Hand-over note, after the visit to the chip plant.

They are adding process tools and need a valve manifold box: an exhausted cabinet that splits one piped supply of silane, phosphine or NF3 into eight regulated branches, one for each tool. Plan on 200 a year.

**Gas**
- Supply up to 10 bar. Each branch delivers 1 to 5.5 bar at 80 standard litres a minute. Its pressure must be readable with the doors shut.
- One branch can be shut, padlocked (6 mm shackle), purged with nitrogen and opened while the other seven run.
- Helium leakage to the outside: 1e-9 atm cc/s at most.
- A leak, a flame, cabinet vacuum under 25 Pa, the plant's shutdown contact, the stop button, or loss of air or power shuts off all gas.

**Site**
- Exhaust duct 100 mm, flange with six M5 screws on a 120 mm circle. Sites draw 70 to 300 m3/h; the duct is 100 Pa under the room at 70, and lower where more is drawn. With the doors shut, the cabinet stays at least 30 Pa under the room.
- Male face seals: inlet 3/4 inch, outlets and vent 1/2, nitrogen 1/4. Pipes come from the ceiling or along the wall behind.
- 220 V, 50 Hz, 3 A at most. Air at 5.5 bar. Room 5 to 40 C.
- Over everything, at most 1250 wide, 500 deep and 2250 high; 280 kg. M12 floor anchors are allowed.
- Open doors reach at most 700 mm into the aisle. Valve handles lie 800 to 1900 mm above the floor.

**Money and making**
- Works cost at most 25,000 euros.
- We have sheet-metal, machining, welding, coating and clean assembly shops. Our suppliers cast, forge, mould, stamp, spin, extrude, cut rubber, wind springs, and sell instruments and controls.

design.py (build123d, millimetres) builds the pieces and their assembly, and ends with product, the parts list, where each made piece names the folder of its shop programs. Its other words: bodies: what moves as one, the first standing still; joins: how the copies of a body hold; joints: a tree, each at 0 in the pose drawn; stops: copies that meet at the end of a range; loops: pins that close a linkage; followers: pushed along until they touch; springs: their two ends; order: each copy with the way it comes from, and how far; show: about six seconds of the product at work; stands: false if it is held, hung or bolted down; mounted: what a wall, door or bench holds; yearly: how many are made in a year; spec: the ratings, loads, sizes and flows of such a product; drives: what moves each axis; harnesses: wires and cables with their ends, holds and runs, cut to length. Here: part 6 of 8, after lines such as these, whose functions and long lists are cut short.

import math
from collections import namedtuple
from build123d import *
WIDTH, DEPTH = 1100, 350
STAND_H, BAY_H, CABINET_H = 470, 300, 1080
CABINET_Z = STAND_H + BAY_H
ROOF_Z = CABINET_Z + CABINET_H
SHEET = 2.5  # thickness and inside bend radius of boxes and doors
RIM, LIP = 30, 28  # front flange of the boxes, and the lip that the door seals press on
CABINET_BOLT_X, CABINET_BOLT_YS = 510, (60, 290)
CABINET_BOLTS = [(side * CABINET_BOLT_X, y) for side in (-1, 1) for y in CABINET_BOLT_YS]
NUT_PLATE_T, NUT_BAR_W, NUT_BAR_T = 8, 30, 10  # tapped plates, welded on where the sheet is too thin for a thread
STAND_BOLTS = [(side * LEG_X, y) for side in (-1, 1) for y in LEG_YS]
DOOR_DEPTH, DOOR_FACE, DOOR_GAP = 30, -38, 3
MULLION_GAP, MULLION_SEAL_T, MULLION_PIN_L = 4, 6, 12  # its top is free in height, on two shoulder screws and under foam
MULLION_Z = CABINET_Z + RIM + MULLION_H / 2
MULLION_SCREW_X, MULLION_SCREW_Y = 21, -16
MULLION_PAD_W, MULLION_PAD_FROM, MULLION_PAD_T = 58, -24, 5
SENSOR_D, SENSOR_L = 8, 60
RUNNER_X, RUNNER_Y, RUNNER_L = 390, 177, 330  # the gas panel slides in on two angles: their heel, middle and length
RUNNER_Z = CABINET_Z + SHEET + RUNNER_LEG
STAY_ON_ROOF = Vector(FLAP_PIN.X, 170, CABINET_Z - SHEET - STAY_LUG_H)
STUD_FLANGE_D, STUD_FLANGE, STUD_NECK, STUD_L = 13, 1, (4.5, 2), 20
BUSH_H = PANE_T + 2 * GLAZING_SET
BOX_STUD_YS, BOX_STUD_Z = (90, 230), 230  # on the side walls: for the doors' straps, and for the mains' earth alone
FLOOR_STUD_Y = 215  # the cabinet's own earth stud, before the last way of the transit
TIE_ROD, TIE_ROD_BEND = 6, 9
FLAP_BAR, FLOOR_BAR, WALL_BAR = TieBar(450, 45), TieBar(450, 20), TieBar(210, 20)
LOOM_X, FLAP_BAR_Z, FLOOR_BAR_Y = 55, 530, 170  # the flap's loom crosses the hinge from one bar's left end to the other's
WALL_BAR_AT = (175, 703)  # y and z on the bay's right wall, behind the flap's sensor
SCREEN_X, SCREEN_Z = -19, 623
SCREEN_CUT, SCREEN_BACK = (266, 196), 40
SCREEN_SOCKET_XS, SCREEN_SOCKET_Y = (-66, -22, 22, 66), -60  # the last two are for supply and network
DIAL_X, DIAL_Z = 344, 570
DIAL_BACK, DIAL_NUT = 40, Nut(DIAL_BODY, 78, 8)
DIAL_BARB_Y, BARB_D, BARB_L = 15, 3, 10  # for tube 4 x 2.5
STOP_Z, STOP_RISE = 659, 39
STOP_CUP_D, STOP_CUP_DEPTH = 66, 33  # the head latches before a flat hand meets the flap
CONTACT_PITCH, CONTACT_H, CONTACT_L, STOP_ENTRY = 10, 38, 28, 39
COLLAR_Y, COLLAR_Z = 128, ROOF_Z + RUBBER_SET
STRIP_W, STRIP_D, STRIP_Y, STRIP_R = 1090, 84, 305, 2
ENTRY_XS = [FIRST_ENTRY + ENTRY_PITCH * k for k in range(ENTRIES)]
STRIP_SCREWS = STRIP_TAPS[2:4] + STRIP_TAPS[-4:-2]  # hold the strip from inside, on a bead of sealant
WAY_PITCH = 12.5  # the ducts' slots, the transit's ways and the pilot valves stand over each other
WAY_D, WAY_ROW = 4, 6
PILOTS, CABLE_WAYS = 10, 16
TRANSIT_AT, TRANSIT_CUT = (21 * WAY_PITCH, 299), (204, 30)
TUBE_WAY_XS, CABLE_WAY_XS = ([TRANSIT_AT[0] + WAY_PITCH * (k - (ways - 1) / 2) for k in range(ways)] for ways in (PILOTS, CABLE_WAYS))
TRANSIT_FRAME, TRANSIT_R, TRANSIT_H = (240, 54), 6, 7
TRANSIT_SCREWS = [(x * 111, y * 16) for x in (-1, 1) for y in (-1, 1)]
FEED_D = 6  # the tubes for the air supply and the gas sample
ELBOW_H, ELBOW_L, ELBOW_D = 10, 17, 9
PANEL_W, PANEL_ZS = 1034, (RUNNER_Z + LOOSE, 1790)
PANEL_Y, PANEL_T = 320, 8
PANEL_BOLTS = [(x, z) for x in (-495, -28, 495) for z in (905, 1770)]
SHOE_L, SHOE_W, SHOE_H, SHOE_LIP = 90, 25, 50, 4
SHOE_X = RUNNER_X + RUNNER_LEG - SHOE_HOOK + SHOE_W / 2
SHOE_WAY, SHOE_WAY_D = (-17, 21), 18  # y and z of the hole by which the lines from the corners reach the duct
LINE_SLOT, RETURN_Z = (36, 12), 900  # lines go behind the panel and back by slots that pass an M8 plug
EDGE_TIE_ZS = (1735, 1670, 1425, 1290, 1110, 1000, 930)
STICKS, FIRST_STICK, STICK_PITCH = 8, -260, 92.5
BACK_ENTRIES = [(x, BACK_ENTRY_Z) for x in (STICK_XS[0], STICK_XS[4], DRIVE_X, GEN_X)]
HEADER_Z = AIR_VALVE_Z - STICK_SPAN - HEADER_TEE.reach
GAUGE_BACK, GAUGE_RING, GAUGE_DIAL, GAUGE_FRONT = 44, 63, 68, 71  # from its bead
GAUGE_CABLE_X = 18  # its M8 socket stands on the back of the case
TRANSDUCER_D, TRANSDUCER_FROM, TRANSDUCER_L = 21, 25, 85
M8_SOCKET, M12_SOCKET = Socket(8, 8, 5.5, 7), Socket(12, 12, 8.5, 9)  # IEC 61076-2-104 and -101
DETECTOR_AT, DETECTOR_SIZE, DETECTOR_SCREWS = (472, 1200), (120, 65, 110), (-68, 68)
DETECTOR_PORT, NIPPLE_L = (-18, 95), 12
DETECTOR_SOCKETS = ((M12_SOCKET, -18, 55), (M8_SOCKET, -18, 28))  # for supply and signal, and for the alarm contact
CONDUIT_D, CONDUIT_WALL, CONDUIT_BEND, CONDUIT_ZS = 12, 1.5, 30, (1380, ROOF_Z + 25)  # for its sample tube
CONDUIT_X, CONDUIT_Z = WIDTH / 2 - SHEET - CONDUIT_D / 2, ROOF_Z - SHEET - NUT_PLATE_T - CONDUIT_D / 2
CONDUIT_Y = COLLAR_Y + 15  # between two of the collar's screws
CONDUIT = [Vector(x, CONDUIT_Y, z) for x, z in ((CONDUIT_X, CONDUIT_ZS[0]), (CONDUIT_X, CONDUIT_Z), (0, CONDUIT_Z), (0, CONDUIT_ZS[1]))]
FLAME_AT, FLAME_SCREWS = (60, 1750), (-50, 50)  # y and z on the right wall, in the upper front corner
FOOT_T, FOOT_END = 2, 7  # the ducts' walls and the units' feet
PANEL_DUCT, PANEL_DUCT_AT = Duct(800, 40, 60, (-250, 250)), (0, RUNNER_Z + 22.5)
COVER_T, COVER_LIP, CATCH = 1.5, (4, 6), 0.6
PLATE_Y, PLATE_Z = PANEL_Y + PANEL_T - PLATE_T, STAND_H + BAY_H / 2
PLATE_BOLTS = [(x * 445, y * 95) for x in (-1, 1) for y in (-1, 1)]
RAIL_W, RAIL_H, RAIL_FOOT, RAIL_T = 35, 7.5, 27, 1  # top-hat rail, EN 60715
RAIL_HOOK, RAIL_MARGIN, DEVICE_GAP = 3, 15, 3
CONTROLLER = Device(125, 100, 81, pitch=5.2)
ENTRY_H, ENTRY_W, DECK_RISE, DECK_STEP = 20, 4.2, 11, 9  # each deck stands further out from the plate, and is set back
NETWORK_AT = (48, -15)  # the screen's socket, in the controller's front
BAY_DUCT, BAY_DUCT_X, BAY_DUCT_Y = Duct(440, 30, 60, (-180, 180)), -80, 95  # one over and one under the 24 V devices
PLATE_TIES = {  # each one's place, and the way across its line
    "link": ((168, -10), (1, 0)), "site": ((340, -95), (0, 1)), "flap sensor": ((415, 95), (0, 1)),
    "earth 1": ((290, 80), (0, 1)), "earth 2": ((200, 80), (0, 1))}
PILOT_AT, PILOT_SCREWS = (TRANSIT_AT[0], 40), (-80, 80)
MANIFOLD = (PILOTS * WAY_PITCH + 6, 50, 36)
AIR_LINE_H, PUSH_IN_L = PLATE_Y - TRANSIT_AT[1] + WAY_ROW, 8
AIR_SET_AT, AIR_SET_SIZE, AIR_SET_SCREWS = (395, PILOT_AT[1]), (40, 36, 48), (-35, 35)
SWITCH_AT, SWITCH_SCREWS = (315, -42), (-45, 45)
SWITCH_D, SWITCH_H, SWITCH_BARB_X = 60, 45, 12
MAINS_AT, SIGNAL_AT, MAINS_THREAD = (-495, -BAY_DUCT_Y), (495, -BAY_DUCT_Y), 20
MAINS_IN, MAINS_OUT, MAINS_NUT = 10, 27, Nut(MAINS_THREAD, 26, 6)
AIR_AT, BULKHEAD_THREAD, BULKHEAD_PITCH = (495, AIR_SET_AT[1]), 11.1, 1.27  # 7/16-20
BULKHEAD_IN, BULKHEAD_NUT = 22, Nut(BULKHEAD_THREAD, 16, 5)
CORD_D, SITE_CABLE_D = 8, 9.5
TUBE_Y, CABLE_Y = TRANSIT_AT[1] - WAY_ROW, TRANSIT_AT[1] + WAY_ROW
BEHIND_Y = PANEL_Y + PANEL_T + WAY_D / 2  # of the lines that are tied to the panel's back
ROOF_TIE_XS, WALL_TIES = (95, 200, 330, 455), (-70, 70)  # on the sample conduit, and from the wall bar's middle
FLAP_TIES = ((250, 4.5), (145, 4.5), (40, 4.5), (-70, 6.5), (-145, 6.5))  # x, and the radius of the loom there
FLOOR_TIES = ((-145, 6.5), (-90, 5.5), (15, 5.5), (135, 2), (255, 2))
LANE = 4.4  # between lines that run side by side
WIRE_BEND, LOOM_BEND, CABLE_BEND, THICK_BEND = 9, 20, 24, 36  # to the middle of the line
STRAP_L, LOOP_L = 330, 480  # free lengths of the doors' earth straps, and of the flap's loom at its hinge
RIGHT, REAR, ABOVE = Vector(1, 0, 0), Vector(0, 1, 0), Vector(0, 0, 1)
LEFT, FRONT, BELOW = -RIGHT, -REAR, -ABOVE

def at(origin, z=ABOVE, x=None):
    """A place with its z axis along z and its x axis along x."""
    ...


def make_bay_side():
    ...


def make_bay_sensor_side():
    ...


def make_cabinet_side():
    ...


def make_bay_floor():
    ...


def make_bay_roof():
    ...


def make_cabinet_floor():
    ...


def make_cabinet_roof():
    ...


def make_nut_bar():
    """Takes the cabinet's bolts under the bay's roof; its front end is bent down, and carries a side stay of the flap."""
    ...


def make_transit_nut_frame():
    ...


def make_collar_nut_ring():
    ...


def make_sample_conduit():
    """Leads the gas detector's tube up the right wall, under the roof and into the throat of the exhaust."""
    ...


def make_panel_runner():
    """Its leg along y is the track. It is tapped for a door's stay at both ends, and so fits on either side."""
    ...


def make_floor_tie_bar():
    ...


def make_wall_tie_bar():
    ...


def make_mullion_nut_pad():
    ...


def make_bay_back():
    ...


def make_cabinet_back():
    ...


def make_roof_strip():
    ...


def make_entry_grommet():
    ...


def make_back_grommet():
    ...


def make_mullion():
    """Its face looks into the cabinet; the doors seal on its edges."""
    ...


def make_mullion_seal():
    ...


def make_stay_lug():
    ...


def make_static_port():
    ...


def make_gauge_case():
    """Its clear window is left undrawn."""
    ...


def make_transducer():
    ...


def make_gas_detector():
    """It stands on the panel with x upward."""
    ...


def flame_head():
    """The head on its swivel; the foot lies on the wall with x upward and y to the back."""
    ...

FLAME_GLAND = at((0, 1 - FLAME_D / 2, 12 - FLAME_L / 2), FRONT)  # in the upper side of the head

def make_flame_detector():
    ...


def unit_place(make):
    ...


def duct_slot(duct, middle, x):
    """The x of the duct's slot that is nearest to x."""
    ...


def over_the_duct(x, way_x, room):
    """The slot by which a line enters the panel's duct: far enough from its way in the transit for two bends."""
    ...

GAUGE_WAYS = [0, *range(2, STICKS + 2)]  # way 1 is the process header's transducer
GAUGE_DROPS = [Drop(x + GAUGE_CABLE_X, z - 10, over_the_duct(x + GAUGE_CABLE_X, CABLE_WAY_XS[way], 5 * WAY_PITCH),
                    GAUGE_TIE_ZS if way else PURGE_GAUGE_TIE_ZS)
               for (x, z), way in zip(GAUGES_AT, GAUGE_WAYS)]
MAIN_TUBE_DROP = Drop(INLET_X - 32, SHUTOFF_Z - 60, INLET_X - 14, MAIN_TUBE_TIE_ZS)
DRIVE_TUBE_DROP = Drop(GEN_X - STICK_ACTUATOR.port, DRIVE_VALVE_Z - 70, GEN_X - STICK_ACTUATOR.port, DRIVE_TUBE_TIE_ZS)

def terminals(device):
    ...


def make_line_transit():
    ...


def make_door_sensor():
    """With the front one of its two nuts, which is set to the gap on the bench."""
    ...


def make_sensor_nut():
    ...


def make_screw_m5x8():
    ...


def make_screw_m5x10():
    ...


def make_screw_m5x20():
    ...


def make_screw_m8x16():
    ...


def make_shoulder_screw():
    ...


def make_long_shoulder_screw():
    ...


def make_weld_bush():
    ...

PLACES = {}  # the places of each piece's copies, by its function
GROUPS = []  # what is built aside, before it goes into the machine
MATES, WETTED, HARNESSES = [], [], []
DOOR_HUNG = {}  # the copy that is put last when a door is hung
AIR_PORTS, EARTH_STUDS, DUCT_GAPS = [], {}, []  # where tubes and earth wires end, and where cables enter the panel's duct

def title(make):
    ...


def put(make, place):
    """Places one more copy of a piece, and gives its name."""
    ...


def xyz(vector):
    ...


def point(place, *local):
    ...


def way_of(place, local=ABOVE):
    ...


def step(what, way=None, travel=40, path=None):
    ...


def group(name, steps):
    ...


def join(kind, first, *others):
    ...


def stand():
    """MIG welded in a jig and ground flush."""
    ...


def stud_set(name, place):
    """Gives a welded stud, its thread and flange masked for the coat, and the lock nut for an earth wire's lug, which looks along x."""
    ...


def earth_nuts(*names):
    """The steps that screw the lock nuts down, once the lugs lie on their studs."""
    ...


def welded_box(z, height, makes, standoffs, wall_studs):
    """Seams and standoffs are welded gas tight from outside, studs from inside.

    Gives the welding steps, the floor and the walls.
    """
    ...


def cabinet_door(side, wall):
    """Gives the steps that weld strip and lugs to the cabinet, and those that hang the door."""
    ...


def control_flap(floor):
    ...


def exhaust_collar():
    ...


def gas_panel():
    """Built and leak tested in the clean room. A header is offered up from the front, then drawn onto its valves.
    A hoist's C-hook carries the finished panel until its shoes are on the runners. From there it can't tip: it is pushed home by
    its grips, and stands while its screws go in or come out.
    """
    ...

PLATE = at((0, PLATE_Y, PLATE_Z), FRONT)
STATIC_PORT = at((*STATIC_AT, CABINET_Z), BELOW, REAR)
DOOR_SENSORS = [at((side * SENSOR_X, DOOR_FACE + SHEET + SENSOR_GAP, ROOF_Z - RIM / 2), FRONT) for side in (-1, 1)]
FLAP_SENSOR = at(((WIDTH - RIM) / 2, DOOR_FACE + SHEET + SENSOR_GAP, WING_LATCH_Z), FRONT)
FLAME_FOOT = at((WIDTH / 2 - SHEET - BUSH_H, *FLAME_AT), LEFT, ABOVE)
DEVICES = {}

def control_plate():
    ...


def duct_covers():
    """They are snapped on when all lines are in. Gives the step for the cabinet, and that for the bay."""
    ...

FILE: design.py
def cabinet_fittings():
    from_above, from_below = [ABOVE * 60, FRONT * 400], [BELOW * 40, FRONT * 400]
    transit_at = Pos(*TRANSIT_AT, CABINET_Z + SHEET)
    steps = [step(put(make_line_transit, transit_at), path=from_above),
             step([put(make_screw_m5x20, transit_at * Pos(x, y, TRANSIT_H)) for x, y in TRANSIT_SCREWS], path=from_above),
             step(put(make_static_port, STATIC_PORT), path=from_below)]
    strip = put(make_roof_strip, Pos(0, 0, ROOF_Z))
    screws = [put(make_screw_m5x8, at((x, y, ROOF_Z - SHEET), BELOW)) for x, y in STRIP_SCREWS]
    outlets = [put(make_entry_grommet, Pos(x, STRIP_Y, ROOF_Z)) for x in ENTRY_XS]
    supplies = [put(make_back_grommet, at((x, DEPTH - SHEET, z), REAR)) for x, z in BACK_ENTRIES]
    join("snap", strip, *outlets)
    join("snap", "Cabinet back-1", *supplies)
    steps += [step(strip, ABOVE), step(screws, path=from_below), step(outlets, ABOVE), step(supplies, REAR)]
    sensors = [*DOOR_SENSORS, FLAP_SENSOR]
    steps.append(step([put(make_door_sensor, place) for place in sensors], FRONT, 70))
    nuts = [put(make_sensor_nut, at((place.position.X, SHEET, place.position.Z), REAR)) for place in sensors]
    return [*steps, step(nuts, path=[REAR * 30, (BELOW + LEFT) * 50, FRONT * 100])]


def flame_detector():
    """Goes in after the gas panel."""
    screws = [put(make_screw_m5x8, FLAME_FOOT * Pos(x, 0, FOOT_T)) for x in FLAME_SCREWS]
    return [step(put(make_flame_detector, FLAME_FOOT), path=[LEFT * 40, FRONT * 200]), step(screws, path=[LEFT * 130, FRONT * 200])]


def mullion():
    """Goes in after the gas panel. It is screwed down on the lower lip; the upper screws seat on their pad, and only guide it."""
    foot, lip, xs = CABINET_Z + RIM, ROOF_Z - RIM, (-MULLION_SCREW_X, MULLION_SCREW_X)
    post = put(make_mullion, at((0, DOOR_DEPTH - LIP, MULLION_Z), REAR, LEFT))
    seal = put(make_mullion_seal, Pos(0, 0, lip - (MULLION_GAP + MULLION_SEAL_T) / 2))
    join("glue", post, seal)
    return [step(group("mullion", [step(post), step(seal, ABOVE)]), FRONT, 60),
            step([put(make_screw_m5x10, Pos(x, MULLION_SCREW_Y, foot + SHEET)) for x in xs], ABOVE),
            step([put(make_long_shoulder_screw, at((x, MULLION_SCREW_Y, lip + SHEET), BELOW)) for x in xs], BELOW)]


def nut_plates():
    """Gives the steps that weld them into the bay, and those for the cabinet. Their screws are set in thread sealant."""
    bars = [put(make_nut_bar, Pos(side * CABINET_BOLT_X, 0, CABINET_Z - SHEET)) for side in (-1, 1)]
    plates = [put(make_transit_nut_frame, Pos(0, 0, CABINET_Z - SHEET)), put(make_stay_lug, at(STAY_ON_ROOF, RIGHT, FRONT))]
    nut_ring = put(make_collar_nut_ring, Pos(0, COLLAR_Y, ROOF_Z - SHEET - NUT_PLATE_T))
    pads = [put(make_mullion_nut_pad, Pos(0, 0, z)) for z in (CABINET_Z + RIM - SHEET - MULLION_PAD_T, ROOF_Z - RIM + SHEET)]
    runners = [put(make_panel_runner, at((side * RUNNER_X, RUNNER_Y, RUNNER_Z), BELOW, REAR * side)) for side in (-1, 1)]
    conduit = put(make_sample_conduit, Pos(CONDUIT[0]))
    bushes = [put(make_weld_bush, FLAME_FOOT * Pos(x, 0, -BUSH_H)) for x in FLAME_SCREWS]
    floor_bar = put(make_floor_tie_bar, Pos(LOOM_X, FLOOR_BAR_Y, STAND_H + SHEET))
    wall_bar = put(make_wall_tie_bar, at((WIDTH / 2 - SHEET, *WALL_BAR_AT), LEFT, REAR))
    stud, _ = stud_set("cabinet", at((CABLE_WAY_XS[-1], FLOOR_STUD_Y, CABINET_Z + SHEET), ABOVE, REAR))
    join("weld", "Bay roof-1", *bars, *plates)
    join("weld", "Bay floor-1", floor_bar)
    join("weld", "Bay sensor side-1", wall_bar)
    join("weld", "Cabinet floor-1", pads[0], *runners, stud)
    join("weld", "Cabinet roof-1", pads[1], nut_ring)
    join("weld", "Cabinet side-2", *bushes, conduit)
    join("weld", nut_ring, conduit)
    in_cabinet = [step(what, path=[way * 40, FRONT * 400])
                  for what, way in ((nut_ring, BELOW), ([*runners, stud], ABOVE), (bushes, LEFT))]
    in_cabinet.append(step(conduit, path=[BELOW * 60, LEFT * 40, FRONT * 400]))
    in_bay = [step(what, path=[way * 40, FRONT * 400]) for what, way in zip((*bars, plates), (BELOW + RIGHT, BELOW + LEFT, BELOW))]
    in_bay += [step(floor_bar, path=[ABOVE * 40, FRONT * 400]), step(wall_bar, path=[LEFT * 90, FRONT * 400])]
    return in_bay, [*in_cabinet, step(pads, FRONT)]


def whole_machine():
    def bolts(places, z, *moves):
        return step([put(make_screw_m8x16, Pos(x, y, z + SHEET)) for x, y in places], path=[ABOVE * 60, *moves, FRONT * 400])

    base, anchors = stand()
    strap_y, mains_y = BOX_STUD_YS
    bay, bay_floor, _ = welded_box(
        STAND_H, BAY_H, (make_bay_floor, make_bay_side, make_bay_sensor_side, make_bay_back, make_bay_roof),
        standoffs=[(x, PLATE_Z + y) for x, y in PLATE_BOLTS], wall_studs={"bay": (-1, mains_y)})
    cabinet, _, walls = welded_box(
        CABINET_Z, CABINET_H, (make_cabinet_floor, make_cabinet_side, make_cabinet_side, make_cabinet_back, make_cabinet_roof),
        standoffs=PANEL_BOLTS, wall_studs={"left wall": (-1, strap_y), "right wall": (1, strap_y)})
    left_lugs, left_door = cabinet_door(-1, walls[0])
    right_lugs, right_door = cabinet_door(1, walls[1])
    flap_lugs, flap = control_flap(bay_floor)
    bay_plates, cabinet_plates = nut_plates()
    steps = [
        step(base),
        step(group("bay", [*bay, *bay_plates, step(flap_lugs, FRONT)]), ABOVE),
        bolts(STAND_BOLTS[:2], STAND_H, RIGHT * 40),
        bolts(STAND_BOLTS[2:], STAND_H, LEFT * 40),
        step(group("cabinet", [*cabinet, *cabinet_plates, *left_lugs, *right_lugs]), ABOVE),
        bolts(CABINET_BOLTS, CABINET_Z),
        *exhaust_collar(), *cabinet_fittings(), *gas_panel(), *flame_detector(), *control_plate(),
        *earth_nuts("bay", "cabinet", "left wall", "right wall"), *duct_covers(), *mullion(), *left_door, *right_door, *flap]
    return GROUPS + steps, anchors


ORDER, ANCHORS = whole_machine()


# ======== Wiring and tubes

STANDS_OUT = {"ferrule": 5, "ring": 11, "pluggable": 10, "RJ45": 22, "M8": 30, "D-sub": 34, "M12": 40}  # from socket to free line


def bent(corners, radius):
    """Points on a line along corners that is bent at a radius, and its length."""
    legs = [b - a for a, b in zip(corners, corners[1:])]
    turns = [math.radians(a.get_angle(b)) for a, b in zip(legs, legs[1:])]
    wanted = [0, *(radius * math.tan(turn / 2) for turn in turns), 0]
    room = [min(1, leg.length / (a + b + 1e-9)) for leg, a, b in zip(legs, wanted, wanted[1:])]
    points, length = [], sum(leg.length for leg in legs)
    for k, turn in enumerate(turns):
        if turn > 0.01:
            cut, come, go = wanted[k + 1] * min(room[k:k + 2]), legs[k].normalized(), legs[k + 1].normalized()
            inward = (go - come).normalized() * cut * math.tan(turn / 4)
            points += [corners[k + 1] + shift for shift in (come * -cut, inward, go * cut)]
            length -= 2 * cut - cut / math.tan(turn / 2) * turn
    spaced = [corners[0]]
    for p in points:
        if min((p - spaced[-1]).length, (p - corners[-1]).length) > 3:
            spaced.append(p)
    return spaced[1:], length

class Harness:
    """Ends and holds by name, the runs between them, and the wires and cables in these."""

    def __init__(self, name, after):
        self.places, self.parts = {}, {"name": name, "after": after, "ends": {}, "holds": {}, "runs": [], "wires": [], "cables": []}
        HARNESSES.append(self.parts)

    def end(self, name, on, by, place, out, **more):
        words = {"on": on, "by": by, "at": Vector(place), "along" if by == "strip" else "out": out, **more}
        self.parts["ends"][name] = {key: xyz(value) if isinstance(value, Vector) else value for key, value in words.items() if value}
        self.places[name] = Vector(place) + out * STANDS_OUT.get(by.split()[0], 0)
        return name

    def hold(self, name, place, along, **how):
        self.parts["holds"][name] = {**how, "at": xyz(place), "along": xyz(along)}
        self.places[name] = Vector(place)
        return name

    def run(self, *via, bend, length=None, **how):
        """Ends and holds in turn, with the corners between them; each stretch is cut to the length of its way."""
        laid, corners = [via[0]], [self.places[via[0]]]
        for item in via[1:]:
            corners.append(self.places[item] if isinstance(item, str) else Vector(item))
            if isinstance(item, str):
                points, long = bent(corners, bend)
                cut = length or (math.ceil(long) if points else math.ceil(10 * long - 0.01) / 10)
                laid += [cut, *[[round(v, 1) for v in p] for p in points], item]
                corners = corners[-1:]
        self.parts["runs"].append({"via": laid, **how})

    def trunk(self, duct, y, z, branches, bend, **how):
        """A bundle along a duct. Each branch gives the x at which it meets the bundle, and its way there."""
        xs = [x for x, _ in sorted(branches, key=lambda branch: branch[0])]
        forks = {x: f"{duct} fork {k + 1}" for k, x in enumerate(sorted(set(xs[1:-1])))}
        for x, name in forks.items():
            self.hold(name, (x, y, z), RIGHT)
        for x, via in branches:
            self.run(*via, forks[min(max(x, xs[1]), xs[-2])], bend=bend, **how)
        for a, b in zip(forks, list(forks)[1:]):  # neighbouring branches hold the bundle between them; elsewhere the duct carries it
            self.run(forks[a], forks[b], bend=bend, **({"in": duct} if b - a > 2.5 * WAY_PITCH else {}))

    def wire(self, net, start, end, size, amps):
        self.parts["wires"].append([net, start, end, size, amps])

    def cable(self, kind, d, start, end, cores=None):
        self.parts["cables"].append({"kind": kind, "d": d, "from": start, "to": end, **({"cores": cores} if cores else {})})

    def earth_lug(self, name, **more):
        stud, place, _ = EARTH_STUDS[name]
        return self.end(f"{name} stud", stud, "ring M5", point(place, 0, 0, STUD_FLANGE), way_of(place, RIGHT), row=way_of(place), **more)


def last_of(make):
    return f"{title(make)}-{len(PLACES[make])}"


# The steps after which lines are laid: on the gas panel and on the control plate on the bench, and then in the machine
PANEL_BUILT, PLATE_BUILT = last_of(make_screw_m5x20), "Signal terminals-1"
PLATE_IN, FLAP_HUNG = "Air bulkhead nut-1", last_of(make_shoulder_screw)

# ---- Terminals: each device's rows, from the plate outward, with their names from the left
TOP, BOTTOM = 1, -1
MAINS, ISOLATE, BREAK, POWER, FUSE, RELAY, HORN, PLC, ANALOG, FIELD = DEVICES
TOOLS = [f"TOOL{n + 1}" for n in range(STICKS)]
FIELD_BLOCKS = [  # the nets on each block's three decks; like nets on a deck are bridged, and the PE blocks grip the rail
    ("PE", "PE", "PE"),
    ("0V", "24V3", "GAS"), ("0V", "24V3", "TEST2"), ("0V", "24V3", "GAS_OK"), ("0V", "24V3", "GAS_OK"),
    ("0V", "24V4", "FLAME_OK"), ("0V", "24V4", "LEFT_DOOR"), ("0V", "24V4", "RIGHT_DOOR"), ("0V", "24V4", "FLAP"),
    ("0V", "24V1", "24V2"), ("0V", "24V1", "24V2"), ("0V", "24V1", ""),
    ("PE", "PE", "PE"),
    ("TEST2", "STOP2", ""), ("TEST2", "STOP1", "TEST1"), ("", "EXHAUST", "TEST1"), ("", "", ""), ("", "", ""),
    ("FLAME_OK", "FAB_OK", "24V4"), TOOLS[:3], TOOLS[3:6], (*TOOLS[6:], ""),
    ("SOURCE_A", "SOURCE_B", ""), ("FAB", "WARNING", "ALARM")]  # the last two carry the fab's own 24 V
SITE_BLOCKS = range(18, 24)
CHANNELS = range(1, 17)
TERMINALS = {
    MAINS: {TOP: ["PE1 L N PE2"], BOTTOM: ["PE3 L0 N0 PE4"]},
    ISOLATE: {TOP: ["1 3"], BOTTOM: ["2 4"]},
    BREAK: {TOP: ["2 4"], BOTTOM: ["1 3"]},
    POWER: {TOP: ["N L PE -"], BOTTOM: ["P1 P2 M1 M2"]},
    FUSE: {TOP: ["O1 O2 O3 O4"], BOTTOM: ["IN M OK RESET"]},
    RELAY: {TOP: ["A1 A2 T1 T2", "I1 I2 I3 I4"], BOTTOM: ["13 14 23 24", "33 34 MUTE RESET"]},
    HORN: {TOP: ["- -"], BOTTOM: ["P M"]},
    PLC: {TOP: [" ".join(f"I{n + 1}" for n in range(24))],
          BOTTOM: ["L M 1M FE 1L Q1 Q2 Q3 Q4 Q5 Q6 Q7 Q8 Q9 Q10 2L Q11 Q12 Q13 3L Q14 Q15 Q16"]},
    ANALOG: {TOP: [" ".join(f"{row}{n}" for n in CHANNELS) for row in "SUI"], BOTTOM: ["L M U FE"]},  # screen, loop supply and input
    FIELD: {side: [" ".join(f"{n + 1}{deck}{mark}" for n in range(len(FIELD_BLOCKS))) for deck in "abc"]
            for side, mark in ((TOP, "t"), (BOTTOM, "b"))},
}
Entry = namedtuple("Entry", "device name side deck at")
TAKEN = []  # each entry takes one wire


def entry(device, name):
    place, size = DEVICES[device]
    side, deck, column = next((side, deck, row.split().index(name)) for side, rows in TERMINALS[device].items()
                              for deck, row in enumerate(rows) if name in row.split())
    assert (device, name) not in TAKEN
    TAKEN.append((device, name))
    return Entry(device, name, side, deck, point(place, size.pitch * (column - (terminals(size) - 1) / 2),
                                                 side * (size.h / 2 - DECK_STEP * deck), ENTRY_H + DECK_RISE * deck))


def field(net, side, near=0):
    """The free entry of a net at the signal terminals that is nearest to a block, on that side if there is one."""
    free = [(other != side, abs(n - near), f"{n + 1}{deck}{mark}") for other, mark in ((TOP, "t"), (BOTTOM, "b"))
            for n, nets in enumerate(FIELD_BLOCKS) for deck, carried in zip("abc", nets) if carried == net]
    return entry(FIELD, next(name for _, _, name in sorted(free) if (FIELD, name) not in TAKEN))


def ferrules(h, entries, **more):
    """One end for neighbouring entries of a row; gives its name."""
    first, middle = entries[0], sum((e.at for e in entries), Vector()) / len(entries)
    pins = {e.name: xyz(e.at) for e in entries}
    return h.end(" ".join([first.device[:-2], *pins]), first.device, "ferrule", middle, ABOVE * first.side, row=RIGHT, pins=pins, **more)


def duct_z(side):
    return PLATE_Z + side * BAY_DUCT_Y


def fan_out(h, entries, shift=0, **more):
    """Leads wires from their entries through the nearest slots of the bay's ducts.

    Gives each entry's pin, and for each end its side, its slot and its way to the duct's wall.
    """
    groups, pins, ways = {}, {}, []
    for e in sorted(entries, key=lambda e: e.at.X):
        groups.setdefault((e.device, e.side, e.deck, duct_slot(BAY_DUCT, BAY_DUCT_X, e.at.X)), []).append(e)
    for (_, side, _, x), members in groups.items():
        name = ferrules(h, members, **more)
        pins.update({e[:2]: f"{name}.{e.name}" for e in members})
        start, wall = h.places[name], duct_z(side) - side * (BAY_DUCT.w / 2 + 2)
        if start.X < BAY_DUCT_X - BAY_DUCT.length / 2:  # the supply's wires come in by the duct's end
            ways.append((side, x - WAY_PITCH, [name, Vector(start.X, start.Y, duct_z(side))]))
        else:
            ways.append((side, x, [name, start + ABOVE * side * 5, Vector(x + shift, start.Y, wall)]))
    return pins, ways


def stripped(h, name, place, along, cores, size, level, shift=0, **more):
    """A cable's jacket ends in a duct, and its cores go on through a slot to their entries. cores: net, colour, amps and entry."""
    h.end(name, None, "strip", place, along, **more)
    pins, ways = fan_out(h, [core[-1] for core in cores], shift, **more)
    for _, _, via in ways:
        x, y, _ = via[-1]
        h.run(*via, (x, y, level), (x, place[1], level), (x, place[1], place[2]), name, bend=4, dressed=True)
    for k, (net, colour, amps, e) in enumerate(cores):
        h.wire(net, f"{name}.{k + 1}", pins[e[:2]], f"{size} mm2 {colour}", amps)


# ---- From the cabinet through the transit into the upper duct
WAY_Z = CABINET_Z + SHEET + TRANSIT_H / 2
DUCT_Z = PANEL_DUCT_AT[1] + 3  # the bundles lie high in the duct, so that their lines bend gently down to the transit
REACH = 2 * WAY_PITCH  # from a line's slot to where it joins its bundle
SHOE_HOLE = Vector(SHOE_X, PANEL_Y + SHOE_WAY[0], PANEL_ZS[0] + SHOE_WAY[1])
UPPER_END = BAY_DUCT_X + BAY_DUCT.length / 2


def lane(k):
    """y and z of a field cable in the upper duct: before the screws' heads in layers of four, the last way lowest, as it leaves first."""
    return PLATE_Y - FOOT_T - 5.5 - LANE * (k % 4 + 0.5), duct_z(TOP) + BAY_DUCT.w / 2 - FOOT_T - LANE * (k // 4 + 0.5) - 0.2


def transit_way(h, name, x, y, lane_y):
    """The seal of one way grips the line; gives the way from there up into the panel's duct."""
    h.hold(name, (x, y, WAY_Z), ABOVE, by="Line transit-1", after=PLATE_IN)
    return [name, (x, y, WAY_Z + 12), (x, lane_y, PANEL_DUCT_AT[1] - PANEL_DUCT.w / 2 - 4), (x, lane_y, DUCT_Z)]


def field_cable(h, source, kind, size, cores, k, come, d=WAY_D):
    """A cable that comes by the corners to its lane of the upper duct. cores: net, pin at the source, colour, amps and entry."""
    y, z = lane(k)
    name, x = f"{source} strip", max(duct_slot(BAY_DUCT, BAY_DUCT_X, core[-1].at.X) for core in cores) + WAY_PITCH
    stripped(h, name, (x, y, z), LEFT, [(net, *rest) for net, _, *rest in cores], size,
             level=duct_z(TOP) - BAY_DUCT.w / 2 + 2 * FOOT_T, shift=1.4 * (-1) ** k, after=PLATE_IN)
    h.run(*come, name, bend=CABLE_BEND + 6)
    h.cable(kind, d, source, name, [[net, pin, str(n + 1), colour, amps] for n, (net, pin, colour, amps, _) in enumerate(cores)])


def cabinet_cable(h, source, kind, cores, k, lane_y, toward):
    """Gives the branch by which it leaves the bundle in the panel's duct."""
    x = CABLE_WAY_XS[k]
    way = transit_way(h, f"cable way {k + 1}", x, CABLE_Y, lane_y)
    field_cable(h, source, kind, 0.14, cores, k, [way[0], (x, CABLE_Y, WAY_Z - 12), (x, *lane(k))])
    return x - toward * REACH, way


def behind_the_panel(h, name, drop):
    """From the panel's back over its ties, and out again to the front."""
    ties = [h.hold(f"{name} tie {n + 1}", (drop.down, BEHIND_Y, z), BELOW, tie="Back panel-1") for n, z in enumerate(drop.ties)]
    return [(drop.down, BEHIND_Y + 4, drop.ties[0] + 40), *ties,
            (drop.down, BEHIND_Y + 4, RETURN_Z + 22), (drop.down, CABLE_Y + 3, RETURN_Z - 16)]


def transmitter_cables():
    """Screened cordsets, two-wire 4 to 20 mA, threaded from the gauge by their free ends; the screens are earthed at the module."""
    harnesses = {1: Harness("Left transmitters", PANEL_BUILT), -1: Harness("Right transmitters", PANEL_BUILT)}
    branches, lane_y = {1: [], -1: []}, CABLE_Y + 4
    sockets = {k: (f"Gauge case-{n + 1}", place) for n, place in enumerate(PLACES[make_gauge_case])
               for k, drop in zip(GAUGE_WAYS, GAUGE_DROPS) if abs(drop.x - GAUGE_CABLE_X - place.position.X) < 1}
    for k in range(STICKS + 2):
        name, drop = f"PT{k + 1}", dict(zip(GAUGE_WAYS, GAUGE_DROPS)).get(k)
        toward = 1 if not drop or drop.down < CABLE_WAY_XS[k] else -1
        h = harnesses[toward]
        if drop:
            copy, place = sockets[k]
            h.end(name, copy, "M8 4", point(place, GAUGE_CABLE_X, 0, GAUGE_BACK - M8_SOCKET.length), REAR, keyed=f"marker {name}")
            x, via = drop.down, [(drop.x, BEHIND_Y + 6, h.places[name].Z), *behind_the_panel(h, name, drop)]
        else:
            socket = point(PLACES[make_transducer][0], 0, 0, TRANSDUCER_L)
            h.end(name, "Transducer-1", "M12 4", socket, FRONT)
            x, bight, over = duct_slot(PANEL_DUCT, PANEL_DUCT_AT[0], socket.X), h.places[name].Y - 30, socket.Z + 55
            via = [(socket.X, bight, socket.Z), (x, bight, over), (x, lane_y, over)]
        DUCT_GAPS.append(x + toward * WAY_PITCH / 2)
        branches[toward].append((x + toward * REACH, [name, *via, (x, lane_y, DUCT_Z)]))
        cores = [(f"{name}+", "1", "brown", 0.02, entry(ANALOG, f"U{k + 1}")), (name, "3", "blue", 0.02, entry(ANALOG, f"I{k + 1}")),
                 ("SCREEN", "shell", "clear", 0, entry(ANALOG, f"S{k + 1}"))]
        branches[toward].append(cabinet_cable(h, name, "2x0.14 screened cable", cores, k, lane_y, toward))
    for toward, h in harnesses.items():
        h.trunk("Panel duct-1", lane_y, DUCT_Z, branches[toward], CABLE_BEND)


def sensor_cores(net):
    near = next(n for n, nets in enumerate(FIELD_BLOCKS) if net in nets)
    return [(carried, str(n + 1), colour, 0.02, field(carried, TOP, near))
            for n, (carried, colour) in enumerate((("24V4", "brown"), ("0V", "blue"), (net, "black")))]


def detector_cables():
    """Laid when the gas panel is in: along the sample conduit under the roof, down the panel's right edge and through its shoe."""
    h, lane_y, edge_x = Harness("Detectors", PLATE_IN), CABLE_Y - 6, PANEL_W / 2 - 4.5
    tails = [h.end(name, f"Door sensor-{n + 1}", "lead", point(place, 0, 0, -SENSOR_L), REAR)
             for n, (name, place) in enumerate(zip(("left door", "right door"), DOOR_SENSORS))]
    under = CONDUIT_Z - CONDUIT_D / 2 - 3
    roof = [h.hold(f"roof tie {n + 1}", (x, CONDUIT_Y, under), RIGHT, tie="Sample conduit-1") for n, x in enumerate(ROOF_TIE_XS)]
    edge = [h.hold(f"edge tie {n + 1}", (edge_x, PANEL_Y - (4 if z > DETECTOR_AT[1] - 100 else 5.5), z), BELOW, tie="Back panel-1")
            for n, z in enumerate(EDGE_TIE_ZS)]
    left, right = (h.places[tail] for tail in tails)
    h.run(tails[0], left + REAR * 30, (0, 70, under), (55, CONDUIT_Y, under), *roof[:2], bend=LOOM_BEND)
    h.run(tails[1], right + REAR * 30, (150, CONDUIT_Y, under), roof[1], bend=LOOM_BEND)
    fork, edge_y = h.hold("flame fork", (edge_x, 235, under - 8), REAR), h.places[edge[0]].Y
    h.run(*roof[1:], (edge_x, CONDUIT_Y, under), (edge_x, 200, under - 8), fork, bend=LOOM_BEND + 10)
    gland = FLAME_FOOT * flame_head() * FLAME_GLAND
    h.end("flame", "Flame detector-1", "lead", point(gland, 0, 0, PUSH_IN_L), way_of(gland))
    h.run("flame", point(gland, 0, 0, PUSH_IN_L + 22), (edge_x, 170, under - 12), fork, bend=LOOM_BEND)
    past = [(edge_x + 10, edge_y, z) for z in (EDGE_TIE_ZS[1] - 35, EDGE_TIE_ZS[2] + 35)]  # the venturi's brackets
    h.run(fork, (edge_x, edge_y, under - 8), *edge[:2], *past, *edge[2:-1], bend=THICK_BEND)
    for name, by, (size, y, z) in zip(("gas", "gas alarm"), ("M12 4", "M8 3"), DETECTOR_SOCKETS):
        h.end(name, "Gas detector-1", by, point(unit_place(make_gas_detector), -DETECTOR_SIZE[0] / 2 - size.length, y, z), BELOW)
        h.run(name, h.places[name] + BELOW * 20, h.places[edge[-2]] + ABOVE * 20 + FRONT * 2, edge[-2], bend=THICK_BEND)
    h.run(*edge[-2:], bend=THICK_BEND)
    shoe = SHOE_HOLE + BELOW * 2.5
    mouth = h.hold("duct end", (PANEL_DUCT.length / 2 - 15, lane_y, DUCT_Z), LEFT)
    h.run(edge[-1], (edge_x, shoe.Y, shoe.Z), shoe, h.places[mouth] + RIGHT * 10, mouth, bend=THICK_BEND, cover="ties")
    branches = [(SHOE_X, [mouth])]
    cables = [
        ("gas", "3x0.14 screened cable",
         [("24V3", "1", "brown", 0.21, field("24V3", TOP, 1)), ("0V", "3", "blue", 0.21, field("0V", TOP, 1)),
          ("GAS", "4", "black", 0.02, field("GAS", TOP)), ("PE", "shell", "clear", 0, field("PE", TOP))]),
        ("gas alarm", "2x0.14 cable",
         [("TEST2", "1", "brown", 0.01, field("TEST2", TOP)), ("GAS_OK", "3", "blue", 0.01, field("GAS_OK", TOP))]),
        ("flame", "4x0.14 cable",
         [("24V3", "1", "brown", 0.13, field("24V3", TOP, 4)), ("0V", "2", "blue", 0.13, field("0V", TOP, 4)),
          ("GAS_OK", "3", "black", 0.01, field("GAS_OK", TOP)), ("FLAME_OK", "4", "white", 0.01, field("FLAME_OK", TOP))]),
        (tails[0], "3x0.14 cable", sensor_cores("LEFT_DOOR")),
        (tails[1], "3x0.14 cable", sensor_cores("RIGHT_DOOR"))]
    branches += [cabinet_cable(h, *cable, STICKS + 2 + n, lane_y, -1) for n, cable in enumerate(cables)]
    h.trunk("Panel duct-1", lane_y, DUCT_Z, branches, CABLE_BEND)


def plate_tie(h, name, d, along):
    return h.hold(f"{name} tie", point(PLATE, *PLATE_TIES[name][0], d / 2), along, tie="Control plate-1")


def flap_sensor_cable():
    """Along the right wall, and behind the swing of the side stay."""
    h, (y, z), x = Harness("Flap sensor", PLATE_IN), WALL_BAR_AT, WIDTH / 2 - SHEET - WALL_BAR.height
    h.end("flap", "Door sensor-3", "lead", point(FLAP_SENSOR, 0, 0, -SENSOR_L), REAR)
    z += (TIE_ROD + WAY_D) / 2
    ties = [h.hold(f"wall tie {n + 1}", (x, y + off, z), REAR, tie="Wall tie bar-1") for n, off in enumerate(WALL_TIES)]
    tie = plate_tie(h, "flap sensor", WAY_D, LEFT)
    way = ["flap", *ties, (x, 314, z), (460, 308, z + 5), h.places[tie] + RIGHT * 12, tie, (330, *lane(CABLE_WAYS))]
    field_cable(h, "flap", "3x0.14 cable", 0.14, sensor_cores("FLAP"), CABLE_WAYS, way)


# ---- Air, and the lines that sense
PILOT_TUBE, FEED_TUBE = "PU hose 4x2.5", "PU hose 6x4"


def pilot_tubes():
    harnesses = {1: Harness("Left pilot tubes", PANEL_BUILT), -1: Harness("Right pilot tubes", PANEL_BUILT)}
    branches, lane_y = {1: [], -1: []}, TUBE_Y - 12
    for k, (place, way_x) in enumerate(zip(AIR_PORTS, TUBE_WAY_XS)):
        name, mouth = f"valve {k + 1}", point(place, ELBOW_L, 0, ELBOW_H)
        toward, drop = 1 if mouth.X < way_x else -1, {0: MAIN_TUBE_DROP, PILOTS - 1: DRIVE_TUBE_DROP}.get(k)
        h = harnesses[toward]
        h.end(name, f"Air elbow-{k + 1}", "fitting", mouth, BELOW)
        if drop:  # behind the panel, and through its shoe
            shoe, top = Vector(-toward * SHOE_X, SHOE_HOLE.Y, SHOE_HOLE.Z + 6), drop.z + 8
            x = -toward * (PANEL_DUCT.length / 2 - 4.5 * WAY_PITCH)
            via = [(mouth.X, mouth.Y, top), (drop.x, 285, top), (drop.x, BEHIND_Y + 6, top), *behind_the_panel(h, name, drop),
                   (drop.down, shoe.Y, shoe.Z), shoe + RIGHT * toward * SHOE_W, (x - toward * WAY_PITCH, lane_y, DUCT_Z)]
        else:  # between the process header and the duct's cover
            slot, front = over_the_duct(mouth.X, way_x, 5 * WAY_PITCH), PANEL_Y - PANEL_DUCT.h + COVER_LIP[1] + 3.5
            x, via = slot + toward * REACH, [mouth + BELOW * 18, (slot, front, HEADER_Z + 12), (slot, front, DUCT_Z)]
        way = transit_way(h, f"tube way {k + 1}", way_x, TUBE_Y, lane_y)
        outlet = h.end(f"pilot {k + 1}", "Pilot bank-1", "fitting", (way_x, TUBE_Y, PLATE_Z + PILOT_AT[1] + MANIFOLD[1] / 2 + PUSH_IN_L),
                       ABOVE, after=PLATE_IN)
        h.run(way[0], outlet, bend=CABLE_BEND)
        branches[toward] += [(x, [name, *via]), (way_x - toward * REACH, way)]
        h.cable(PILOT_TUBE, WAY_D, name, outlet)
    for toward, h in harnesses.items():
        h.trunk("Panel duct-1", lane_y, DUCT_Z, branches[toward], CABLE_BEND)


def tube(name, after, kind, d, start, corners, end, bend):
    """Each end is a copy, the mouth of its fitting and the way out; an end on no copy is the open tip of a probe."""
    h = Harness(name, after)
    ends = [h.end(copy[:-2] if copy else "probe tip", copy, "fitting" if copy else "open", mouth, out) for copy, mouth, out in (start, end)]
    h.run(ends[0], *corners, ends[1], bend=bend)
    h.cable(kind, d, *ends)


def single_tubes():
    """The air supply; the exhaust switch reads the cabinet against the room; the gas detector draws from the exhaust's throat."""
    air_set, port = point(PLATE, *AIR_SET_AT, AIR_LINE_H), RIGHT * (AIR_SET_SIZE[0] / 2 + PUSH_IN_L)
    bulkhead = Vector(AIR_AT[0], DEPTH - BULKHEAD_IN, air_set.Z)
    tube("Air supply", PLATE_IN, FEED_TUBE, FEED_D, ("Air bulkhead-1", bulkhead, FRONT), [(bulkhead.X, air_set.Y, air_set.Z)],
         ("Air filter regulator-1", air_set + port, RIGHT), THICK_BEND)
    tube("Pilot feed", PLATE_BUILT, FEED_TUBE, FEED_D, ("Air filter regulator-1", air_set - port, LEFT), [],
         ("Pilot bank-1", point(PLATE, PILOT_AT[0] + MANIFOLD[0] / 2 + PUSH_IN_L, PILOT_AT[1], AIR_LINE_H), RIGHT), THICK_BEND)
    rear, barb = point(STATIC_PORT, ELBOW_L, 0, ELBOW_H), point(PLATE, SWITCH_AT[0] + SWITCH_BARB_X, SWITCH_AT[1], SWITCH_H + BARB_L)
    turn = (rear.Y + barb.Y) / 2
    tube("Switch tube", PLATE_IN, PILOT_TUBE, WAY_D, ("Static port-1", rear, REAR), [(rear.X, turn, rear.Z), (barb.X, turn, barb.Z)],
         ("Exhaust switch-1", barb, FRONT), THICK_BEND)
    inlet = point(unit_place(make_gas_detector), DETECTOR_SIZE[0] / 2 + NIPPLE_L, *DETECTOR_PORT)
    tube("Sample tube", PLATE_IN, "sampling probe of PTFE hose 6x4", FEED_D, ("Gas detector-1", inlet, ABOVE),
         [inlet + ABOVE * 28, CONDUIT[0] + BELOW * 28, *CONDUIT[1:-1]], (None, CONDUIT[-1] + ABOVE * FEED_D / 2, BELOW), CONDUIT_BEND)


# ---- Mains and earth
EARTH_WIRE, MAINS_AMPS = "2.5 mm2 green-yellow", 2.3


def single_wire(name, after, net, size, amps, start, corners, end):
    """Each end is an entry, or the name of an earth stud."""
    h = Harness(name, after)
    ends = [h.earth_lug(e) if isinstance(e, str) else ferrules(h, [e]) for e in (start, end)]
    h.run(ends[0], *corners, ends[1], bend=WIRE_BEND + 3, dressed=True)
    h.wire(net, *[f"{name}.{1 if isinstance(e, str) else e.name}" for name, e in zip(ends, (start, end))], size, amps)


def site_cable(h, gland, place):
    """The machine is wired in for good and has no cord: the installer's fixed cable comes in by its gland, which grips it."""
    outside = Vector(place[0], DEPTH + MAINS_OUT + 30, PLATE_Z + place[1])
    h.end("site", None, "open", outside, FRONT)
    return ["site", h.hold("gland", (outside.X, DEPTH + MAINS_OUT / 2, outside.Z), FRONT, by=gland)]


def mains_wiring():
    """It keeps out of the ducts: each wire is a short loop between neighbours."""
    h, feeds = Harness("Mains cable", PLATE_IN), [entry(MAINS, name) for name in ("PE3", "L0", "N0")]
    way, earth, pair = site_cable(h, "Mains gland-1", MAINS_AT), ferrules(h, feeds[:1]), ferrules(h, feeds[1:])
    (x, y, top), z, jacket = h.places[earth], h.places["site"].Z, MAINS_AT[0] + THICK_BEND + 2
    h.end("strip", None, "strip", (jacket, y, z), RIGHT)
    h.run(*way, (MAINS_AT[0], y, z), "strip", bend=THICK_BEND)
    h.run("strip", (h.places[pair].X, y, z), pair, bend=LOOM_BEND, dressed=True)
    spare = [(x - 4, y, z), (x - 4, y, z + 24), (x - 30, y, z + 24), (x - 30, y, top - 14), (x, y, top - 14)]  # it lets go last
    h.run("strip", *spare, earth, bend=WIRE_BEND + 3, dressed=True)
    cores = [("PE", "green-yellow", 0), ("L", "brown", MAINS_AMPS), ("N", "blue", MAINS_AMPS)]
    h.cable("3x1.5 cable", CORD_D, "site", "strip", [[net, str(k + 1), str(k + 1), *rest] for k, (net, *rest) in enumerate(cores)])
    for k, ((net, colour, amps), e) in enumerate(zip(cores, feeds)):
        h.wire(net, f"strip.{k + 1}", f"{earth if net == 'PE' else pair}.{e.name}", f"1.5 mm2 {colour}", amps)
    for net, colour, start, end, rise, back in (
            ("N", "blue", (MAINS, "N"), (ISOLATE, "1"), 20, 0), ("L", "brown", (MAINS, "L"), (ISOLATE, "3"), 28, 0),
            ("L1", "brown", (ISOLATE, "4"), (BREAK, "1"), 20, 0), ("N1", "blue", (ISOLATE, "2"), (BREAK, "3"), 28, 0),
            ("N2", "blue", (BREAK, "4"), (POWER, "N"), 20, 0), ("L2", "brown", (BREAK, "2"), (POWER, "L"), 28, 0),
            ("PE", "green-yellow", (MAINS, "PE2"), (POWER, "PE"), 36, 12)):
        a, b = entry(*start), entry(*end)
        z = a.side * (max(a.side * a.at.Z, a.side * b.at.Z) + rise)
        single_wire(f"Mains {net}", PLATE_BUILT, net, f"1.5 mm2 {colour}", 0 if net == "PE" else MAINS_AMPS,
                    a, [(e.at.X, e.at.Y + back, z) for e in (a, b)], b)


def earth_wiring():
    terminal, lug = entry(MAINS, "PE1"), point(EARTH_STUDS["bay"][1], 0, 0, 3)
    (x, y, z), low = terminal.at, lug.Z - 60  # under the side stay
    single_wire("Bay earth", PLATE_IN, "PE", EARTH_WIRE, 0,
                terminal, [(x, y, z + 20), (x - 26, y, z + 20), (x - 26, y, low), (lug.X, lug.Y, low)], "bay")
    h, k = Harness("Cabinet earth", PLATE_IN), CABLE_WAYS - 1
    lug, x = h.earth_lug("cabinet"), CABLE_WAY_XS[k]
    way = h.hold(f"cable way {k + 1}", (x, CABLE_Y, WAY_Z), BELOW, by="Line transit-1")
    terminal = field("PE", TOP, 12)
    pins, [(_, slot, via)] = fan_out(h, [terminal])
    y, z = lane(k + 3)
    over = [h.places[lug] + REAR * 22 + ABOVE * 2, (x, CABLE_Y - 32, WAY_Z + 26), (x, CABLE_Y, WAY_Z + 26)]
    h.run(lug, *over, way, bend=WIRE_BEND + 3, dressed=True)
    ties = [plate_tie(h, f"earth {n}", 3.7, LEFT) for n in (1, 2)]
    first, second = (h.places[tie] for tie in ties)
    h.run(way, (x, CABLE_Y, first.Z), (x - 20, CABLE_Y, first.Z), first + RIGHT * 15, *ties, second + LEFT * 15, (UPPER_END + 15, y, z),
          (slot + 30, y, z), (slot, via[-1].Y, z), *via[::-1], bend=WIRE_BEND + 3, dressed=True)
    h.wire("PE", f"{lug}.1", pins[terminal[:2]], EARTH_WIRE, 0)
    for side, name in ((-1, "left"), (1, "right")):
        h = Harness(f"{name.capitalize()} door earth", PLATE_IN)
        wall, door = h.earth_lug(f"{name} wall"), h.earth_lug(f"{name} door", after=DOOR_HUNG[side])
        low, inboard = h.places[wall].Z - 125, side * (WIDTH / 2 - RIM - 30)
        h.run(wall, h.places[wall] + BELOW * 30, (inboard, 60, low), (inboard - side * 20, 0, low),
              h.places[door] + BELOW * 30 + REAR * 4, door, bend=THICK_BEND, length=STRAP_L)
        h.wire("PE", f"{wall}.1", f"{door}.1", "4 mm2 flex green-yellow", 0)

# ---- The flap's loom, and the site's signals
def flap_loom():
    """The screen's supply and network, the stop button, the flap's earth and the exhaust gauge's tube, in one loop round the hinge."""
    h, hung = Harness("Flap", PLATE_IN), {"after": FLAP_HUNG}
    bar_y, bar_z = DOOR_FACE + SHEET + FLAP_BAR.height + TIE_ROD / 2, STAND_H + SHEET + FLOOR_BAR.height + TIE_ROD / 2
    on_flap = [h.hold(f"flap tie {n + 1}", (x, bar_y + r, FLAP_BAR_Z), LEFT, tie="Flap tie bar-1", **hung)
               for n, (x, r) in enumerate(FLAP_TIES)]
    on_floor = [h.hold(f"floor tie {n + 1}", (x, FLOOR_BAR_Y, bar_z + r), RIGHT, tie="Floor tie bar-1")
                for n, (x, r) in enumerate(FLOOR_TIES)]
    first, joined, leaves, lands, lower = (h.places[tie] for tie in (on_flap[0], *on_flap[-2:], on_floor[0], on_floor[2]))
    h.run(*on_flap, bend=THICK_BEND)
    h.run(on_flap[-1], leaves + LEFT * 195, lands + LEFT * 195, on_floor[0], bend=75, length=LOOP_L, cover="grey spiral")
    h.run(*on_floor, bend=THICK_BEND)

    def to_the_terminals(name, cores, size):
        """Along the floor, and up through the lower duct."""
        x, y = duct_slot(BAY_DUCT, BAY_DUCT_X, cores[0][-1].at.X), PLATE_Y - RAIL_H - ENTRY_H - DECK_RISE
        h.end(name, None, "strip", (x, y, duct_z(BOTTOM) - 5), ABOVE)
        h.run(on_floor[2], (x, lower.Y, lower.Z), (x, y, STAND_H + 14), name, bend=LOOM_BEND)
        pins, ways = fan_out(h, [core[-1] for core in cores])
        for _, _, via in ways:
            h.run(*via, (via[-1].X, via[-1].Y, duct_z(BOTTOM) + 9), (x, y, duct_z(BOTTOM)), name, bend=5, dressed=True)
        for k, (net, colour, amps, e) in enumerate(cores):
            h.wire(net, f"{name}.{k + 1}", pins[e[:2]], f"{size} mm2 {colour}", amps)
        return [[net, str(k + 1), str(k + 1), colour, amps] for k, (net, colour, amps, _) in enumerate(cores)]

    for name, by, x in zip(("screen supply", "screen network"), ("pluggable 5.08 3", "RJ45"), SCREEN_SOCKET_XS[-2:]):
        socket = Vector(SCREEN_X + x, DOOR_FACE + SCREEN_BACK, SCREEN_Z + SCREEN_SOCKET_Y)
        h.end(name, "Touch panel-1", by, socket, REAR, row=RIGHT, **hung)
        bight = h.places[name] + REAR * 36
        h.run(name, bight, (bight.X - 50, bight.Y - 6, FLAP_BAR_Z + 8), joined + RIGHT * 22, on_flap[-2], bend=THICK_BEND)
    cores = [(net, colour, amps, field(net, BOTTOM, 11)) for net, colour, amps in (("24V1", "brown", 0.4), ("0V", "blue", 0.4),
                                                                                   ("PE", "green-yellow", 0))]
    h.cable("3x0.34 flex cable", 4.6, "screen supply", "screen strip", to_the_terminals("screen strip", cores, 0.34))
    h.end("network", PLC, "RJ45", point(DEVICES[PLC][0], *NETWORK_AT, CONTROLLER.d - RAIL_HOOK), FRONT, row=RIGHT)
    plug = h.places["network"]
    h.run("network", (plug.X, FLOOR_BAR_Y, plug.Z), (plug.X + 4, FLOOR_BAR_Y, lands.Z + 3), on_floor[0], bend=THICK_BEND)
    h.cable("Cat6 flex patch cable", 5.5, "screen network", "network")

    y = DOOR_FACE + STOP_CUP_DEPTH + STOP_ENTRY
    strip = Vector(DIAL_X - 45, y - 6, STOP_Z - 55)  # the jacket goes on past the gauge and its tube
    h.end("stop", None, "strip", strip, ABOVE, body="flap", **hung)
    h.run("stop", (strip.X, strip.Y, FLAP_BAR_Z), first + RIGHT * 12, on_flap[0], bend=LOOM_BEND)
    cores = [(net, colour, 0.01, field(net, BOTTOM, 13)) for net, colour in (
        ("TEST1", "brown"), ("TEST2", "white"), ("STOP1", "black"), ("STOP2", "blue"))]
    h.cable("4x0.25 flex cable", 4.8, "stop", "stop strip", to_the_terminals("stop strip", cores, 0.25))
    for side, name, pins, pair in ((TOP, "stop in", ("11", "21"), (0, 1)), (BOTTOM, "stop out", ("12", "22"), (2, 3))):
        mouth = Vector(DIAL_X, y, STOP_Z + side * CONTACT_H / 2)
        h.end(name, "Stop button contacts-1", "ferrule", mouth, ABOVE * side, row=RIGHT, **hung,
              pins={pin: xyz(mouth + RIGHT * way * CONTACT_PITCH / 2) for pin, way in zip(pins, (-1, 1))})
        over = [mouth + ABOVE * 18, mouth + ABOVE * 18 + LEFT * 45] if side == TOP else [(DIAL_X, y, strip.Z + 20), strip + ABOVE * 20]
        h.run(name, *over, "stop", bend=WIRE_BEND, dressed=True)
        for pin, k in zip(pins, pair):
            h.wire(cores[k][0], f"stop.{k + 1}", f"{name}.{pin}", f"0.25 mm2 {cores[k][1]}", 0.01)

    lug, terminal = h.earth_lug("flap", **hung), field("PE", BOTTOM, 12)
    h.run(lug, h.places[lug] + BELOW * 20 + REAR * 3, first + RIGHT * 45 + ABOVE * 25, first + RIGHT * 20, on_flap[0], bend=LOOM_BEND)
    pins, [(_, slot, via)] = fan_out(h, [terminal])
    along_the_floor = [(slot, via[-1].Y, STAND_H + 22), (slot, FLOOR_BAR_Y + 40, STAND_H + 22), (slot, lower.Y, lower.Z)]
    h.run(*via, *along_the_floor, on_floor[2], bend=LOOM_BEND)
    h.wire("PE", f"{lug}.1", pins[terminal[:2]], "2.5 mm2 flex green-yellow", 0)

    barb = Vector(DIAL_X, DOOR_FACE + DIAL_BACK + BARB_L, DIAL_Z - DIAL_BARB_Y)
    port = point(STATIC_PORT, -ELBOW_L, 0, ELBOW_H)
    h.end("gauge", "Exhaust gauge-1", "fitting", barb, REAR, **hung)
    h.end("static", "Static port-1", "fitting", port, FRONT)
    h.run("gauge", barb + REAR * 34, first + Vector(50, 22, 12), first + RIGHT * 15, on_flap[0], bend=CABLE_BEND)
    last = h.places[on_floor[-1]]
    h.run("static", port + FRONT * 34, (port.X, last.Y, last.Z), on_floor[-1], bend=THICK_BEND)
    h.cable(PILOT_TUBE, WAY_D, "gauge", "static")


def site_signals():
    """Shutdown contacts of fab and tools, the source's release, warning and alarm."""
    h = Harness("Site signals", PLATE_IN)
    way, z, y = site_cable(h, "Signal gland-1", SIGNAL_AT), duct_z(BOTTOM), PLATE_Y - BAY_DUCT.h + 10
    tie = plate_tie(h, "site", SITE_CABLE_D, LEFT)
    h.end("strip", None, "strip", (UPPER_END - 5, y, z), LEFT)
    h.run(*way, (SIGNAL_AT[0], 288, z), h.places[tie] + RIGHT * 30, tie, h.places[tie] + LEFT * 30, (UPPER_END + 70, y, z), "strip",
          bend=THICK_BEND + 6)
    cores = [(net, field(net, BOTTOM, n)) for n in SITE_BLOCKS for net in FIELD_BLOCKS[n] if net]
    pins, ways = fan_out(h, [e for _, e in cores])
    h.trunk("Wiring duct-1", y, z, [(UPPER_END, ["strip"]), *[(x, [*via, (x, via[-1].Y, z)]) for _, x, via in ways]], 6, dressed=True)
    numbered = [[net, str(k + 1), str(k + 1), "black", 0.1] for k, (net, _) in enumerate(cores)]
    h.cable("18x0.34 cable", SITE_CABLE_D, "site", "strip", numbered)
    for k, (net, e) in enumerate(cores):
        h.wire(net, f"strip.{k + 1}", pins[e[:2]], "0.34 mm2 black", 0.1)
